We want our own keyed drill chuck, to supply to makers of corded drills and small bench drills and to sell as a spare. Plan on 200,000 a year, each packed with its key. It's a mid-priced product: cost matters, but people expect a chuck to outlast the drill. It has to grip round shanks from 1.5 to 13 mm. The spindles have a 1/2-20 UNF male thread, 13 to 15 mm long, with a flat shoulder behind it. Reversing drills also have a countersunk M6 x 22 left-hand screw that goes through the middle of the chuck into the spindle, so leave room for that and for a screwdriver.

Keep it within 50 mm across and 85 mm long with the jaws shut, and under 450 g including the key. One person should be able to run it from wide open to shut by hand in 20 turns or fewer, with greasy fingers, then tighten it with the key without locking the spindle. Allow for 8 N m on the key. That shouldn't take more than 200 N of push on its handle, and nothing may bend or yield.

Tightened like that, it should hold a 13 mm shank against 10 N m, and it mustn't work loose by itself while drilling. Run-out on a ground test pin should stay within 0.15 mm. It will live among swarf and dust and get no care beyond a little grease.

## Design

**What the numbers ask for**

The jaws must pass 1.5 and 13 mm with something to spare, so I let them close to 1.2 mm and open to 13.2 mm. That is 6 mm of radial travel each. There are two separate jobs: a quick run-in by hand, and a hard squeeze by key. I allow 4 N m for the hand and 8 N m for the key.

**Sliding wedges or a scroll**

A flat scroll driving radial jaws would put the whole grip on its thread. Jaws that slide forward in slanted bores wedge between the shank and the body, so the thread carries only the smaller axial push. I take three round jaws in bores at 15 degrees.

The angle trades length for grip. At 10 degrees the axial travel is 6/tan 10° = 34 mm against 22.4 mm, which takes the shut chuck from 73 to about 85 mm, the whole allowance. At 20 degrees the wedge gives about a fifth less grip for the same thrust.

**The thread that moves the jaws**

A ring nut with a conical thread sits in a groove round the body and meshes with teeth on the jaws' backs. Pitch decides the number of turns. At 1 mm it would take 22 turns, over the limit. At 1.5 mm it takes 22.4/1.5 = 15. At 2 mm, fewer than two teeth would mesh when the chuck is nearly shut, because only about 3.7 mm of toothed jaw then lies inside the nut. So 1.5 mm it is, with a little over two teeth in mesh at the smallest bits.

The lead angle at the thread's smallest turn, 12.6 mm radius, is 1.1 degrees. Friction of 0.1 holds up to 5.7 degrees, so the thread locks itself and needs no ratchet.

**Key, gear and reaction**

The key's pilot turns in one of three holes in the nose, and its 12-tooth pinion drives 30 bevel teeth on the nut. The body takes the gear's reaction through the pilot, so the spindle needs no lock. The nut gets 8 × 30/12 = 20 N m, which is 20,000/18.5 = 1,080 N at the teeth. One nut tooth taking all of it at its tip sees about 290 MPa at its root (4.6 mm long, 3.2 mm thick, 2.1 mm high).

With friction of 0.1 at the thread (14 mm radius) and the thrust face (17 mm), 20 N m gives roughly 5.6 kN of thrust, or 1.87 kN a jaw. Each jaw then presses outward with 1.87/tan(15° + 5.7°) = 4.9 kN. On a 13 mm shank, with friction of 0.15, that holds 3 × 4,900 × 0.15 × 6.5 = 14 N m.

**Getting a ring into a groove**

The nut's thread narrows to about 25 mm and the nose is 31 mm, so a whole ring can't pass over. A body in two pieces would put a joint in the load path. I split the nut instead. A ring cracked in two matches itself but needs a cracking step. I press two halves from sintered steel, with small vees on the split faces that fit only A to B, and thread and harden them as a pair. The price is a second die and halves that must stay together.

The sleeve hoops them. Its interference is 0.065 mm on 40 mm, at most 340 MPa in the sleeve, and nearer 250 MPa once the nut gives. That clamps the split with 2 × 250 × 1.1 × 5 = 2.7 kN. The jaws' 30 degree flanks push the halves apart with about 1.1 kN. A key working right at the split adds as much again on one side: 0.55 + 1.1 = 1.65 kN, against that side's 1.4 kN of clamp. The split can open there, so the sleeve needs a thicker wall or a longer seat on the nut before I test that position.

**Body**

The body is 16MnCr5, turned from bar and case-hardened on the nose, key holes, jaw bores and thrust face. The mount stays soft and tough. The nose needs hard bores and a strong hoop outside them; its wall there is still 2.8 mm at the rear. The bit bore is only 13.5 mm, so that the jaws are backed nearly to the front. A shallow mouth has a floor sloped 20 degrees, so the jaw drills start within 5 degrees of square.

Behind the groove come the thrust flange, a 19 mm waist for the jaws' tails, and a rear flange that stops the tails at full opening. The socket has 15 mm of full thread. The M6 screw sits in a 90 degree seat reached through the bit bore, and enters the spindle by about 7 to 9 mm. Seating face, nose, thrust flange and jaw bores are ground, because run-out is the sum of these fits.

**Jaws**

The jaws are 42CrMo4 rods, 6.96 mm in 7 mm bores and 44 mm long, cropped from wire, toothed, hardened and ground. Each one's teeth lie a third of a pitch behind the last one's, so that a single thread brings the tips level. The gripping land leans 0.2 degrees, so the tip bites first and the land lies flat as the jaw springs. The third jaw has a 0.4 mm step ahead of its teeth, to make room for the start of the nut's thread at full opening.

**Sleeve and width**

The open tails swing out to 19.85 mm radius, after I trim their rear crests. That sets a 40 mm sleeve bore with 0.15 mm to spare. With a wall of 1.1 mm, the knurled bands come to 42.7 mm. Enlarging the whole chuck's section to fill the 50 mm allowance would scale it by 1.37 and bring the mass to about 490 g, so slim is right. The sleeve is turned from S355 tube, with the knurl rolled before boring, while the wall can still take it.

**The key's handle**

A 74 mm bar centred on the shank has 37 mm arms and needs 216 N for 8 N m, too much. Offset to 48 and 26 mm, it needs 167 N. The 5.5 mm bar then sees 8,000/16.3 = 490 MPa, beyond normalised C45, so it is hardened. Ordinary quenching and tempering assures only 490 MPa, so it needs a harder temper or a 6 mm bar (377 MPa). I weld it into a shallow saddle on the shank's end, which saves a cross hole and a way of fixing the bar in it. The pinion is 42CrMo4, forged with its teeth and saddle, then turned on shank and pilot. Pinion and bar are hardened and blackened together after welding.

**Putting it together**

Jaws 1, 2 and 3 go in through the nose in thread order. Their tips are set level and the teeth greased. The nut halves close round them from both sides, and the sleeve is pressed on from the rear up to the nut's shoulder, with the nose supported and not the jaws. There are no bought parts; the retaining screw comes with the drill.

**Check against the brief**

- Shanks 1.5 to 13 mm: met, 1.2 to 13.2 mm.
- Spindle and screw: met, 15 mm of full thread; the screw's head, 11.3 mm at most, passes the open jaws and the 11.5 mm bore.
- Size: met, 42.7 mm of 50 across and 73 mm of 85 long when shut.
- Mass: met, 370 g of 450 with key.
- Turns: met, 15 of 20.
- Tightening without a spindle lock: met when thumb and fingers push both arms, 8,000/74 = 108 N on each. A push on one arm alone also tries to turn the spindle.
- Push on the handle: met, 167 N at the end of the long arm and 200 N at 40 mm from the shank's axis.
- 8 N m without yielding: not shown. The bar and the nut split need the changes above first; the weld, pilot, gear teeth, jaws, jaw thread and jaw bores still have to prove it.
- Holding 10 N m: to be tested; 14 N m estimated, and it falls directly with friction.
- Not working loose: to be tested under vibration; the lead angle is well below the friction angle.
- Run-out 0.15 mm: to be tested; I estimate 0.11 mm.
- Greasy hands, swarf: to be tested. The bands are knurled; there are no seals, only close flanges, so fine dust will get in.
- Outlasting the drill: to be tested.
- Cost: not costed; the grinding and the nut's two dies have to be priced at 200,000 a year.

The weak spot is the smallest bit. At 1.5 mm the jaws stand far out, and each bears on only some 8 to 9 mm² in the front 5 mm of its bore. That is about 570 MPa on the case at full key torque, and more when the bit loads the jaws' tips most, an estimate to be tested. Few thread teeth mesh there too. The jaw also bends: 4,900 N some 7 mm ahead of its bore gives about 4,900 × 7/33 = 1,000 MPa, so its hardness must be set for that. Small bits need far less than full torque, but nothing stops a user applying it. All three stay open; if they yield, the jaws must be thicker and longer.

design.py (build123d, millimetres) builds the pieces and their assembly, and ends with product, the parts list, where each made piece names the folder of its shop programs. Its other words: bodies: what moves as one, the first standing still; joins: how the copies of a body hold; joints: a tree, each at 0 in the pose drawn; stops: copies that meet at the end of a range; couples: gears, screws, belts and cables; order: each copy with the way it comes from, and how far; show: about six seconds of the product at work; beside: lies by the product; part_of: the larger machine; yearly: how many are made in a year; spec: the ratings, loads, sizes and flows of such a product; aside: pushed off its place meanwhile.

FILE: design.py
"""Keyed three-jaw drill chuck, 1.5 to 13 mm, with its key."""
from math import cos, radians, sin, tan

from build123d import *


# The chuck's axis is z, toward the jaws; z = 0 is the seam between gear nut and sleeve.
# Body
FACE_Z, FACE_D, CONE_L, NOSE_D, NOSE_L, MOUTH_D = 28, 22, 5.5, 31, 22, 15.5
MOUTH_L, MOUTH_POINT = 2, 140  # the mouth's floor lies nearly square to the jaw bores, which start on it
BIT_BORE_D, BIT_BORE_L = 13.5, 26  # narrow, so that the jaws are backed right up to the mouth
GROOVE_D, GROOVE_W = 22, 12  # takes the gear nut
THRUST_W, WAIST_D = 5.5, 19  # thrust flange, and the waist that clears the jaws' tails
BOSS_D, BODY_L = 24, 60  # the boss seats on the spindle's shoulder
MOUNT_D, MOUNT_PITCH, MOUNT_L = 12.7, 1.27, 15  # 1/2-20 UNF spindle thread, at full form for this length
TAP_LEAD, TAP_DRILL_D, TAP_DRILL_L = 4, 11.5, 21
SCREW_HOLE_D, SCREW_SEAT_D, SCREW_BORE_D, SCREW_BORE_L = 6.6, 9.5, 11.5, 32.5  # for the drill's countersunk M6 x 22 retaining screw
KEY_HOLE_D, KEY_HOLE_MOUTH, KEY_HOLE_Z = 6, 7, 11.3
KEY_HOLE_L = 5.1
DRILL_POINT, EDGE, PLAY = 118, 0.5, 0.1

# Jaws
JAWS, JAW_ANGLE, JAW_BORE_D = 3, 15, 7
APEX_Z = 40  # where the jaws' axes meet
TIP_OVER, JAW_CHAMFER = 0.5, 0.6  # a shut jaw's tip stands TIP_OVER past the apex
JAW_L, JAW_PLAY, TAIL_CLEARANCE = 44, 0.04, 0.15  # the open jaws' tails clear the sleeve
SHUT_D, OPEN_D = 1.2, 13.2  # between the lands, for shanks of 1.5 to 13
LAND_LEAD = 0.2  # degrees; the tips bite first, and the lands lie flat once the jaws spring

# Conical right-hand thread of nut and jaws
PITCH, FLANK, THREAD_DEPTH, ROOT_W, ROOT_CLEARANCE = 1.5, 30, 0.75, 0.28, 0.1
FIRST_GROOVE_Z, GROOVES, CREST_RELIEF = 25.2, 18, 0.35  # on the first jaw when shut
STEP_DEPTH = 0.4  # ahead of the last jaw's first groove; takes the start of the nut's thread at full opening

# Gear nut
GEAR_D, GEAR_TEETH, COLLAR_D = 42, 30, 32
GEAR_TIP_ANGLE = 19  # the teeth of nut and key all taper to the point where their axes meet
GEAR_GAP_DEPTH, GEAR_FLANK, GEAR_ROOT_R = 2.4, 25, 0.4  # at the rim
RIM_LAND = 0.3  # a flat at the teeth's outer tips spares the punch
NUT_MOUTH_D, NUT_MOUTH_L = 28, 2.8  # takes the plain backs of the open jaws
PRESS_FIT = 0.065
VEE_AT, VEE_W, VEE_H = (17.3, 18.5), 1.8, 0.6  # vees register the halves as a crack would, and fit only A to B

# Sleeve
SLEEVE_D, SLEEVE_L, SLEEVE_ROUND = 42.2, 29.5, 3
RIM_AT, RIM_L = 2, 5.5  # the rim swells to the bands' diameter
SLEEVE_BORE, LIP_BORE, LIP_L = 40, 35, 4.5
KNURL_AT, KNURL_W, KNURL_D = (7.2, 18.9), 5.6, 42.7  # two raised bands, from the front edge
KNURL_STARTS, KNURL_ANGLE, KNURL_DEPTH = 110, 30, 0.2  # a rolled diamond knurl; its helical grooves are drawn straight

# Key, along z from the end of its shank
SHANK_D, SHANK_L, KEY_COLLAR_D, KEY_COLLAR_L, PILOT_L = 10.5, 23.6, 7.6, 0.6, 5
PINION_TEETH, PINION_D, PINION_L, PINION_TOE_D, PINION_BARREL_R, PINION_HEEL_R = 12, 18, 9.6, 14, 20, 2
GAP_ROOT_D, GAP_FOOT, GAP_TOP, GAP_FLANK_R = 10.2, (5.7, 0.8), (7.2, 2), 2.8  # at the toe; the flanks roll on the nut's
GAP_HEEL_ANGLE = 30
BAR_D, BAR_L, BAR_SHORT_ARM, BAR_CHAMFER = 5.5, 74, 26, 0.4
SADDLE_R, SADDLE_DEPTH = 3, 0.8  # locates the bar for welding
KEY_TORQUE, HAND_TORQUE = 8, 4  # N m at most, on the key and on the sleeve

BODY_ROLL, NUT_TURN = 12, 862
KEY_AT, KEY_YAW, KEY_PITCH, KEY_ROLL = (23, -0.9), -3.6, 8.6, -2.5

SLOPE = tan(radians(JAW_ANGLE))
JAW_D, SEAT_D = JAW_BORE_D - JAW_PLAY, SLEEVE_BORE + PRESS_FIT
STROKE = (OPEN_D - SHUT_D) / 2 / sin(radians(JAW_ANGLE))  # of a jaw along its bore
FEED = PITCH / cos(radians(JAW_ANGLE)) / 360  # of a jaw for each degree of the nut
SHOULDER_Z, REAR_Z = FACE_Z - NOSE_L, FACE_Z - BODY_L
THRUST_Z = SHOULDER_Z - GROOVE_W
SCREW_SEAT_Z = FACE_Z - SCREW_BORE_L - (SCREW_BORE_D - SCREW_SEAT_D) / 2 / tan(radians(DRILL_POINT / 2))
NUT_FRONT_Z, NUT_REAR_Z = SHOULDER_Z - PLAY / 2, THRUST_Z + PLAY / 2
MOUTH_Z = NUT_FRONT_Z - NUT_MOUTH_L
THROAT_Z = MOUTH_Z - PITCH / 2
RELIEF_Z = FIRST_GROOVE_Z + PITCH / 3
TAIL_R = (SLEEVE_BORE - OPEN_D + SHUT_D) / 2 - TAIL_CLEARANCE  # a shut jaw's crests rise no further, from TAIL_Z back
TAIL_Z = APEX_Z - (TAIL_R + CREST_RELIEF - JAW_D / 2 / cos(radians(JAW_ANGLE))) / SLOPE
# The nut's groove lies midway between the flanks of a jaw's tooth.
NUT_GROOVE_Z = (FIRST_GROOVE_Z - PITCH / 2 * (1 + SLOPE * tan(radians(FLANK)))) % PITCH
# The rear flange stops the inner edge of the jaws' tails.
STOP_Z = APEX_Z - (JAW_L - TIP_OVER + STROKE) * cos(radians(JAW_ANGLE)) - (JAW_D / 2 - JAW_CHAMFER) * sin(radians(JAW_ANGLE))
JAW_BORE_L = (APEX_Z - THRUST_Z + THRUST_W) / cos(radians(JAW_ANGLE)) + JAW_BORE_D / 2  # from the apex
JAW_SHUT = Pos(0, 0, APEX_Z) * Rot(0, -JAW_ANGLE, 0)  # the first jaw in the chuck
TOE_Z = SHANK_L + PINION_L
KEY_L = TOE_Z + KEY_COLLAR_L + PILOT_L
CROWN_Z = SHANK_L + PINION_HEEL_R  # where the pinion is widest
UPWARD, DOWNWARD = (Align.CENTER, Align.CENTER, Align.MIN), (Align.CENTER, Align.CENTER, Align.MAX)


def crest_r(z):
    """Radius of the cone on which the jaws' crests lie."""
    return (APEX_Z - z) * SLOPE + JAW_D / 2 / cos(radians(JAW_ANGLE)) - CREST_RELIEF


def minor_r(z):
    """Radius of the nut's bore."""
    return crest_r(z) - THREAD_DEPTH


def root_r(z, inside):
    """Radius of the thread's root, in the nut (inside) or on a jaw."""
    return crest_r(z) + ROOT_CLEARANCE if inside else minor_r(z) - ROOT_CLEARANCE


def jaw_grooves(number):
    """The grooves of a shut jaw, from the front. Each jaw's lie a third of a pitch behind the last one's."""
    return [FIRST_GROOVE_Z - PITCH * (n + (number - 1) / JAWS) for n in range(GROOVES)]


def jaw_crests(number):
    """The crests of a shut jaw as (r, z), from the tail to the chamfer of its plain back. The last jaw's end in a step."""
    first, foot = jaw_grooves(number)[0], RELIEF_Z - STEP_DEPTH / (1 + SLOPE)
    end = [(first - PITCH / 3, 0), (first, STEP_DEPTH), (foot, STEP_DEPTH)] if number == JAWS else [(RELIEF_Z, 0)]
    return [(TAIL_R, TAIL_Z), *[(crest_r(z) - depth, z) for z, depth in end]]


def point_l(d, point=DRILL_POINT):
    """Length of a drill's point."""
    return d / 2 / tan(radians(point / 2))


def turned(*outline):
    """An outline of (r, z), revolved about z."""
    with BuildPart() as part:
        with BuildSketch(Plane.XZ):
            Polygon(*outline, align=None)
        revolve(axis=Axis.Z)
    return part.part


def drilled(d, depth, point=DRILL_POINT):
    """A blind hole that goes down from z = 0."""
    return turned((0, 0), (0, -depth - point_l(d, point)), (d / 2, -depth), (d / 2, 0))


def thread_turn(z, inside):
    """One turn of the conical groove, rising from z on the +x side."""
    r, depth = root_r(z, inside), 1.5 * THREAD_DEPTH
    mouth_r, mouth = r - depth if inside else r + depth, ROOT_W / 2 + depth * tan(radians(FLANK))
    with BuildPart() as groove:
        with BuildLine():
            Helix(360 * FEED, PITCH, r, (0, 0, z), cone_angle=-JAW_ANGLE)
        with BuildSketch(Plane.XZ):
            Polygon((r, z - ROOT_W / 2), (r, z + ROOT_W / 2), (mouth_r, z + mouth), (mouth_r, z - mouth), align=None)
        sweep(is_frenet=True)
    return groove.part


def make_body():
    thrust_r, flange_r = (SLEEVE_BORE - PLAY) / 2, (LIP_BORE - PLAY) / 2  # the sleeve runs on both flanges
    with BuildPart() as body:
        add(turned((0, REAR_Z), (BOSS_D / 2 - EDGE, REAR_Z), (BOSS_D / 2, REAR_Z + EDGE), (BOSS_D / 2, -SLEEVE_L),
                   (flange_r - EDGE, -SLEEVE_L), (flange_r, EDGE - SLEEVE_L), (flange_r, STOP_Z), (WAIST_D / 2, STOP_Z),
                   (WAIST_D / 2, THRUST_Z - THRUST_W), (thrust_r - EDGE, THRUST_Z - THRUST_W),
                   (thrust_r, THRUST_Z - THRUST_W + EDGE), (thrust_r, THRUST_Z), (GROOVE_D / 2, THRUST_Z),
                   (GROOVE_D / 2, SHOULDER_Z), (NOSE_D / 2, SHOULDER_Z), (NOSE_D / 2, FACE_Z - CONE_L),
                   (FACE_D / 2, FACE_Z), (0, FACE_Z)))
        corners = body.edges().filter_by(GeomType.CIRCLE).filter_by(lambda e: -SLEEVE_L - PLAY < e.arc_center.Z < FACE_Z - PLAY and e.radius < BOSS_D / 2 + PLAY)
        fillet(corners, EDGE)
        with Locations((0, 0, FACE_Z)):
            add(drilled(MOUTH_D, MOUTH_L, MOUTH_POINT), mode=Mode.SUBTRACT)
            add(drilled(BIT_BORE_D, BIT_BORE_L), mode=Mode.SUBTRACT)
            add(drilled(SCREW_BORE_D, SCREW_BORE_L), mode=Mode.SUBTRACT)
        with Locations(Pos(0, 0, REAR_Z) * Rot(180, 0, 0)):
            add(drilled(TAP_DRILL_D, TAP_DRILL_L), mode=Mode.SUBTRACT)
            Cylinder(MOUNT_D / 2, MOUNT_L + TAP_LEAD, align=DOWNWARD, mode=Mode.SUBTRACT)
            Cone(MOUNT_D / 2, MOUNT_D / 2 + EDGE, EDGE, align=DOWNWARD, mode=Mode.SUBTRACT)
        with Locations((0, 0, SCREW_SEAT_Z)):
            CounterSinkHole(SCREW_HOLE_D / 2, SCREW_SEAT_D / 2, counter_sink_angle=90)
        with PolarLocations(0, JAWS), Locations(JAW_SHUT):
            Cylinder(JAW_BORE_D / 2, JAW_BORE_L, align=DOWNWARD, mode=Mode.SUBTRACT)
        with PolarLocations(NOSE_D / 2, JAWS, 180 / JAWS), Locations(Pos(0, 0, KEY_HOLE_Z) * Rot(0, 90, 0)):
            add(drilled(KEY_HOLE_D, KEY_HOLE_L), mode=Mode.SUBTRACT)
            Cone(0, KEY_HOLE_MOUTH / 2, KEY_HOLE_MOUTH / 2, align=DOWNWARD, mode=Mode.SUBTRACT)
    return body.part


def make_jaw(number):
    """A rod along z, with its teeth toward +x."""
    chuck, spread = JAW_SHUT.inverse(), JAW_D * tan(radians(180 / JAWS))
    with BuildPart() as jaw:
        with Locations((0, 0, TIP_OVER)):
            Cylinder(JAW_D / 2, JAW_L, align=DOWNWARD)
        chamfer(jaw.edges().filter_by(GeomType.CIRCLE), JAW_CHAMFER)
        # Facets, parallel to the chuck's axis, and the land between them
        with BuildSketch(Plane(chuck)):
            Polygon((0, 0), (JAW_D, spread), (-JAW_D, spread), (-JAW_D, -spread), (JAW_D, -spread), align=None)
        extrude(amount=BODY_L, mode=Mode.SUBTRACT)
        split(bisect_by=Plane(chuck * Pos(SHUT_D / 2, 0, APEX_Z) * Rot(0, 90 - LAND_LEAD, 0)))
        # Crests and teeth
        add(chuck * turned(*jaw_crests(number)[::-1], (TAIL_R, THRUST_Z), (GEAR_D / 2, THRUST_Z),
                           (crest_r(RELIEF_Z) + 2, RELIEF_Z + 2)), mode=Mode.SUBTRACT)
        for z in jaw_grooves(number):
            add(chuck * Rot(0, 0, 180) * thread_turn(z - PITCH / 2, inside=False), mode=Mode.SUBTRACT)
    return jaw.part


def half_space(number):
    """The +y side of the nut's split, with a rib at one end and a groove at the other."""
    rib, groove = VEE_AT[number - 1], -VEE_AT[2 - number]
    with BuildPart() as side:
        with BuildSketch():
            Polygon((-GEAR_D, 0), (groove - VEE_W / 2, 0), (groove, VEE_H), (groove + VEE_W / 2, 0), (rib - VEE_W / 2, 0),
                    (rib, -VEE_H), (rib + VEE_W / 2, 0), (GEAR_D, 0), (GEAR_D, GEAR_D), (-GEAR_D, GEAR_D), align=None)
        extrude(amount=GEAR_D, both=True)
    return side.part


def geared_half(number, front_z, *outline):
    """Half a gear ring. The outline runs from the nut's throat round to its shoulder."""
    land_r, tip_slope = GEAR_D / 2 - RIM_LAND, tan(radians(GEAR_TIP_ANGLE))
    tip_z, apex = KEY_HOLE_Z - land_r * tip_slope, (0, 0, KEY_HOLE_Z)
    point = tip_z - GEAR_GAP_DEPTH + GEAR_ROOT_R - GEAR_ROOT_R / sin(radians(GEAR_FLANK))
    top = (front_z - point) * tan(radians(GEAR_FLANK))
    with BuildPart() as gap:
        with BuildSketch(Plane.YZ.offset(land_r)) as vee:
            Polygon((0, point), (top, front_z), (-top, front_z), align=None)
            fillet(vee.vertices().sort_by(Axis.Y)[0], GEAR_ROOT_R)
        loft([Vertex(apex), vee.sketch.face()])
        scale(by=1.1, about=apex)  # runs out through the rim
        split(bisect_by=Plane.YZ.offset(COLLAR_D / 2))
    with BuildPart() as half:
        add(turned((NUT_MOUTH_D / 2, front_z), (NUT_MOUTH_D / 2, MOUTH_Z), *outline, (GEAR_D / 2, 0),
                   (GEAR_D / 2, tip_z), (land_r, tip_z), ((KEY_HOLE_Z - front_z) / tip_slope, front_z)), rotation=(0, 0, -90))
        with PolarLocations(0, GEAR_TEETH):
            add(gap, mode=Mode.SUBTRACT)
        add(half_space(number), mode=Mode.INTERSECT)
    return half.part


def make_nut_half(number):
    # The halves are pressed singly and threaded as a pair, in place of a cracked ring
    with BuildPart() as half:
        add(geared_half(number, NUT_FRONT_Z, (minor_r(THROAT_Z), THROAT_Z), (minor_r(NUT_REAR_Z), NUT_REAR_Z),
                        (SEAT_D / 2 - EDGE / 2, NUT_REAR_Z), (SEAT_D / 2, NUT_REAR_Z + EDGE), (SEAT_D / 2, 0)))
        for n in range(-5, 3):
            z = NUT_GROOVE_Z + PITCH * (n + (number - 1) / 2)
            add(Rot(0, 0, -90) * thread_turn(z - PITCH / 4, inside=True), mode=Mode.SUBTRACT)
    return half.part


def knurled_band():
    with BuildPart() as groove:
        with BuildSketch():
            Polygon((-KNURL_DEPTH, 0), (KNURL_DEPTH, -2 * KNURL_DEPTH), (KNURL_DEPTH, 2 * KNURL_DEPTH), align=None)
        extrude(amount=KNURL_W, both=True)
    with BuildPart() as band:
        Cylinder(KNURL_D / 2, KNURL_W)
        Hole((SLEEVE_D - EDGE) / 2)
        for hand in (KNURL_ANGLE, -KNURL_ANGLE):
            with PolarLocations(KNURL_D / 2, KNURL_STARTS):
                add(groove, rotation=(hand, 0, 0), mode=Mode.SUBTRACT)
    return band.part


def make_sleeve():
    band = knurled_band()
    with BuildPart() as sleeve:
        with BuildSketch(Plane.XZ) as wall:
            Polygon((SLEEVE_BORE / 2, -EDGE), (SLEEVE_BORE / 2, LIP_L - SLEEVE_L), (LIP_BORE / 2, LIP_L - SLEEVE_L),
                    (LIP_BORE / 2, -SLEEVE_L), (SLEEVE_D / 2, -SLEEVE_L), (SLEEVE_D / 2, -RIM_L), (KNURL_D / 2, -RIM_AT),
                    (SLEEVE_D / 2, 0), (SLEEVE_BORE / 2 + EDGE / 2, 0), align=None)
            fillet(wall.vertices().group_by(Axis.Y)[0].sort_by(Axis.X)[-1], SLEEVE_ROUND)
        revolve(axis=Axis.Z)
        with Locations(*[(0, 0, -at - KNURL_W / 2) for at in KNURL_AT]):
            add(band)
    return sleeve.part


def pinion_gap():
    """A tooth gap on the +x side, closed at the heel."""
    apex = (0, 0, TOE_Z + KEY_COLLAR_L + NOSE_D / 2)
    with BuildSketch(Plane.XY.offset(TOE_Z)) as toe:
        with BuildLine():
            flank = RadiusArc(GAP_FOOT, GAP_TOP, -GAP_FLANK_R)
            mirror(flank, Plane.XZ)
            ThreePointArc(GAP_FOOT, (GAP_ROOT_D / 2, 0), (GAP_FOOT[0], -GAP_FOOT[1]))
            Line(GAP_TOP, (GAP_TOP[0], -GAP_TOP[1]))
        make_face()
    with BuildPart() as gap:
        loft([Vertex(apex), toe.sketch.face()])
        scale(by=2, about=apex)
        split(bisect_by=Plane(Pos(PINION_D / 2, 0, CROWN_Z) * Rot(0, GAP_HEEL_ANGLE, 0)))
        split(bisect_by=Plane.XY.offset(TOE_Z + KEY_COLLAR_L), keep=Keep.BOTTOM)
    return gap.part


def make_key_pinion():
    pilot_r, collar_z, gap = (KEY_HOLE_D - PLAY) / 2, KEY_L - PILOT_L, pinion_gap()
    with BuildPart() as pinion:
        with BuildSketch(Plane.XZ) as outline:
            with BuildLine():
                shank = Polyline((0, 0), (SHANK_D / 2 - EDGE, 0), (SHANK_D / 2, EDGE), (SHANK_D / 2, SHANK_L), (PINION_D / 2 - PINION_HEEL_R, SHANK_L))
                heel = RadiusArc(shank @ 1, (PINION_D / 2, CROWN_Z), -PINION_HEEL_R)
                tips = RadiusArc(heel @ 1, (PINION_TOE_D / 2, TOE_Z), -PINION_BARREL_R)
                Polyline(tips @ 1, (KEY_COLLAR_D / 2, TOE_Z), (KEY_COLLAR_D / 2, collar_z), (pilot_r, collar_z),
                         (pilot_r, KEY_L - EDGE), (pilot_r - EDGE, KEY_L), (0, KEY_L), (0, 0))
            make_face()
            fillet(outline.vertices().sort_by_distance((SHANK_D / 2, SHANK_L))[0], EDGE)
        revolve(axis=Axis.Z)
        with PolarLocations(0, PINION_TEETH, 180 / PINION_TEETH):
            add(gap, mode=Mode.SUBTRACT)
        with Locations((0, 0, SADDLE_DEPTH - SADDLE_R)):
            Cylinder(SADDLE_R, 2 * SHANK_D, rotation=(90, 0, 0), mode=Mode.SUBTRACT)
    return pinion.part


def make_key_bar():
    with BuildPart() as bar:
        Cylinder(BAR_D / 2, BAR_L, align=UPWARD)
        chamfer(bar.edges().filter_by(GeomType.CIRCLE), BAR_CHAMFER)
    return bar.part


def way(place, direction):
    """A direction of a placed piece, in the product's frame."""
    return (place * Pos(direction)).position - place.position


CHUCK = Pos(0, 0, KNURL_D / 2) * Rot(90, 0, BODY_ROLL)
NUT = CHUCK * Rot(0, 0, NUT_TURN)
BORES = [CHUCK * Rot(0, 0, -360 / JAWS * n) * JAW_SHUT for n in range(JAWS)]
DRAWN_IN = Pos(0, 0, -NUT_TURN * FEED)
KEY_Z = SHANK_D / 2 * cos(radians(KEY_PITCH)) - EDGE * sin(radians(KEY_PITCH))
KEY = Pos(*KEY_AT, KEY_Z) * Rot(0, 0, KEY_YAW) * Rot(0, 90 - KEY_PITCH, KEY_ROLL)
BAR = KEY * Pos(0, -BAR_SHORT_ARM, SADDLE_DEPTH - BAR_D / 2) * Rot(-90, 0, 0)

if __name__ == "__main__":
    assembly = Compound(children=[
        CHUCK * make_body(),  # Body-1
        BORES[0] * DRAWN_IN * make_jaw(1),  # First jaw-1
        BORES[1] * DRAWN_IN * make_jaw(2),  # Second jaw-1
        BORES[2] * DRAWN_IN * make_jaw(3),  # Third jaw-1
        NUT * make_nut_half(1),  # Nut half A-1
        NUT * Rot(0, 0, 180) * make_nut_half(2),  # Nut half B-1
        NUT * make_sleeve(),  # Sleeve-1
        KEY * make_key_pinion(),  # Key pinion-1
        BAR * make_key_bar(),  # Key bar-1
    ])

JAW_NAMES = ["First jaw", "Second jaw", "Third jaw"]
BACK = [way(bore, (0, 0, -1)) for bore in BORES]
JAW_RANGE = [-NUT_TURN * FEED, STROKE - NUT_TURN * FEED]
SHUT, OPEN = (end / FEED for end in JAW_RANGE)  # degrees of the sleeve
MESH_R = (COLLAR_D + GEAR_D) / 4

product = {
    "name": "Keyed drill chuck 1.5-13 mm, 1/2-20 UNF",
    "yearly": 200000,
    "pieces": {
        "Body": {"folder": "body", "material": "case-hardening steel 16MnCr5", "finish": "ground steel"},
        **{name: {"folder": f"jaw_{n + 1}", "material": "alloy steel 42CrMo4", "finish": "ground steel"} for n, name in enumerate(JAW_NAMES)},
        "Nut half A": {"folder": "nut_half_a", "material": "sintered steel", "finish": "steel"},
        "Nut half B": {"folder": "nut_half_b", "material": "sintered steel", "finish": "steel"},
        "Sleeve": {"folder": "sleeve", "material": "structural steel S355", "finish": "blackened steel"},
        "Key pinion": {"folder": "key_pinion", "material": "alloy steel 42CrMo4", "finish": "blackened steel"},
        "Key bar": {"folder": "key_bar", "material": "steel C45", "finish": "blackened steel"},
    },
    "bodies": {"body": ["Body-1"], "sleeve": ["Sleeve-1", "Nut half A-1", "Nut half B-1"],
               **{f"jaw {n + 1}": [f"{name}-1"] for n, name in enumerate(JAW_NAMES)}},
    "joins": [["Sleeve-1", "Nut half A-1", "press"], ["Sleeve-1", "Nut half B-1", "press"],
              ["Key bar-1", "Key pinion-1", "weld"]],
    "joints": [{"name": "sleeve", "type": "hinge", "on": "body", "moves": "sleeve", "at": CHUCK.position,
                "axis": way(CHUCK, (0, 0, 1)), "range": [SHUT, OPEN]},
               *[{"name": f"jaw {n + 1}", "type": "slide", "on": "body", "moves": f"jaw {n + 1}",
                  "at": (bore * Pos(0, 0, -JAW_L / 2)).position, "axis": BACK[n], "range": JAW_RANGE} for n, bore in enumerate(BORES)]],
    "couples": [{"follows": f"jaw {n + 1}", "drive": "sleeve", "ratio": FEED, "between": [f"{name}-1", f"Nut half {half}-1"]}
                for n, (name, half) in enumerate(zip(JAW_NAMES, "BAB"))],
    "stops": [{"joint": f"jaw {n + 1}", "at": at, "between": [f"{name}-1", f"{other}-1"]}
              for n, name in enumerate(JAW_NAMES) for at, other in zip(JAW_RANGE, (JAW_NAMES[n - 1], "Body"))],

    "order": [{"put": ["Body-1"]},
              *[{"put": [f"{name}-1"], "from": -BACK[n], "travel": JAW_L,
                 "aside": {f"{JAW_NAMES[k]}-1": BACK[k] * STROKE / 2 for k in range(n)}} for n, name in enumerate(JAW_NAMES)],
              {"put": ["Nut half A-1"], "from": way(NUT, (0, 1, 0)), "travel": GEAR_D / 2},
              {"put": ["Nut half B-1"], "from": way(NUT, (0, -1, 0)), "travel": GEAR_D / 2},
              {"put": ["Sleeve-1"], "from": way(CHUCK, (0, 0, -1)), "travel": SLEEVE_L + 5},
              {"group": "key", "steps": [{"put": ["Key pinion-1"]}, {"put": ["Key bar-1"], "from": way(KEY, (0, 0, -1)), "travel": 10}]},
              {"put": ["@key"], "from": [1, 0, 0], "travel": 30}],
    "show": [{"move": {"sleeve": OPEN}, "seconds": 2.7}, {"move": {"sleeve": SHUT}, "seconds": 3}, {"move": {"sleeve": 0}, "seconds": 0.7}],
    "beside": ["Key pinion-1", "Key bar-1"],
    "part_of": "drill",
    "spec": {"grams": 370, "mates": [["Body-1", "1/2-20"]],
             "work": [{"drive": "sleeve", "by": "hand", "out": f"jaw {n + 1}", "travel": STROKE} for n in range(JAWS)],
             # The hand only spins the sleeve; the key bears on the nut's own teeth.
             "loads": [{"joint": "sleeve", "newton_metres": HAND_TORQUE},
                       {"on": "Nut half A-1", "newtons": 1000 * KEY_TORQUE * GEAR_TEETH / PINION_TEETH / MESH_R,
                        "way": way(NUT, (1, 0, 0)), "at": (NUT * Pos(0, MESH_R, KEY_HOLE_Z - MESH_R * PINION_TEETH / GEAR_TEETH)).position},
                       {"on": "Key bar-1", "newtons": 1000 * KEY_TORQUE / (BAR_L - BAR_SHORT_ARM),
                        "way": way(KEY, (1, 0, 0)), "at": (BAR * Pos(0, 0, BAR_L)).position}]},
}
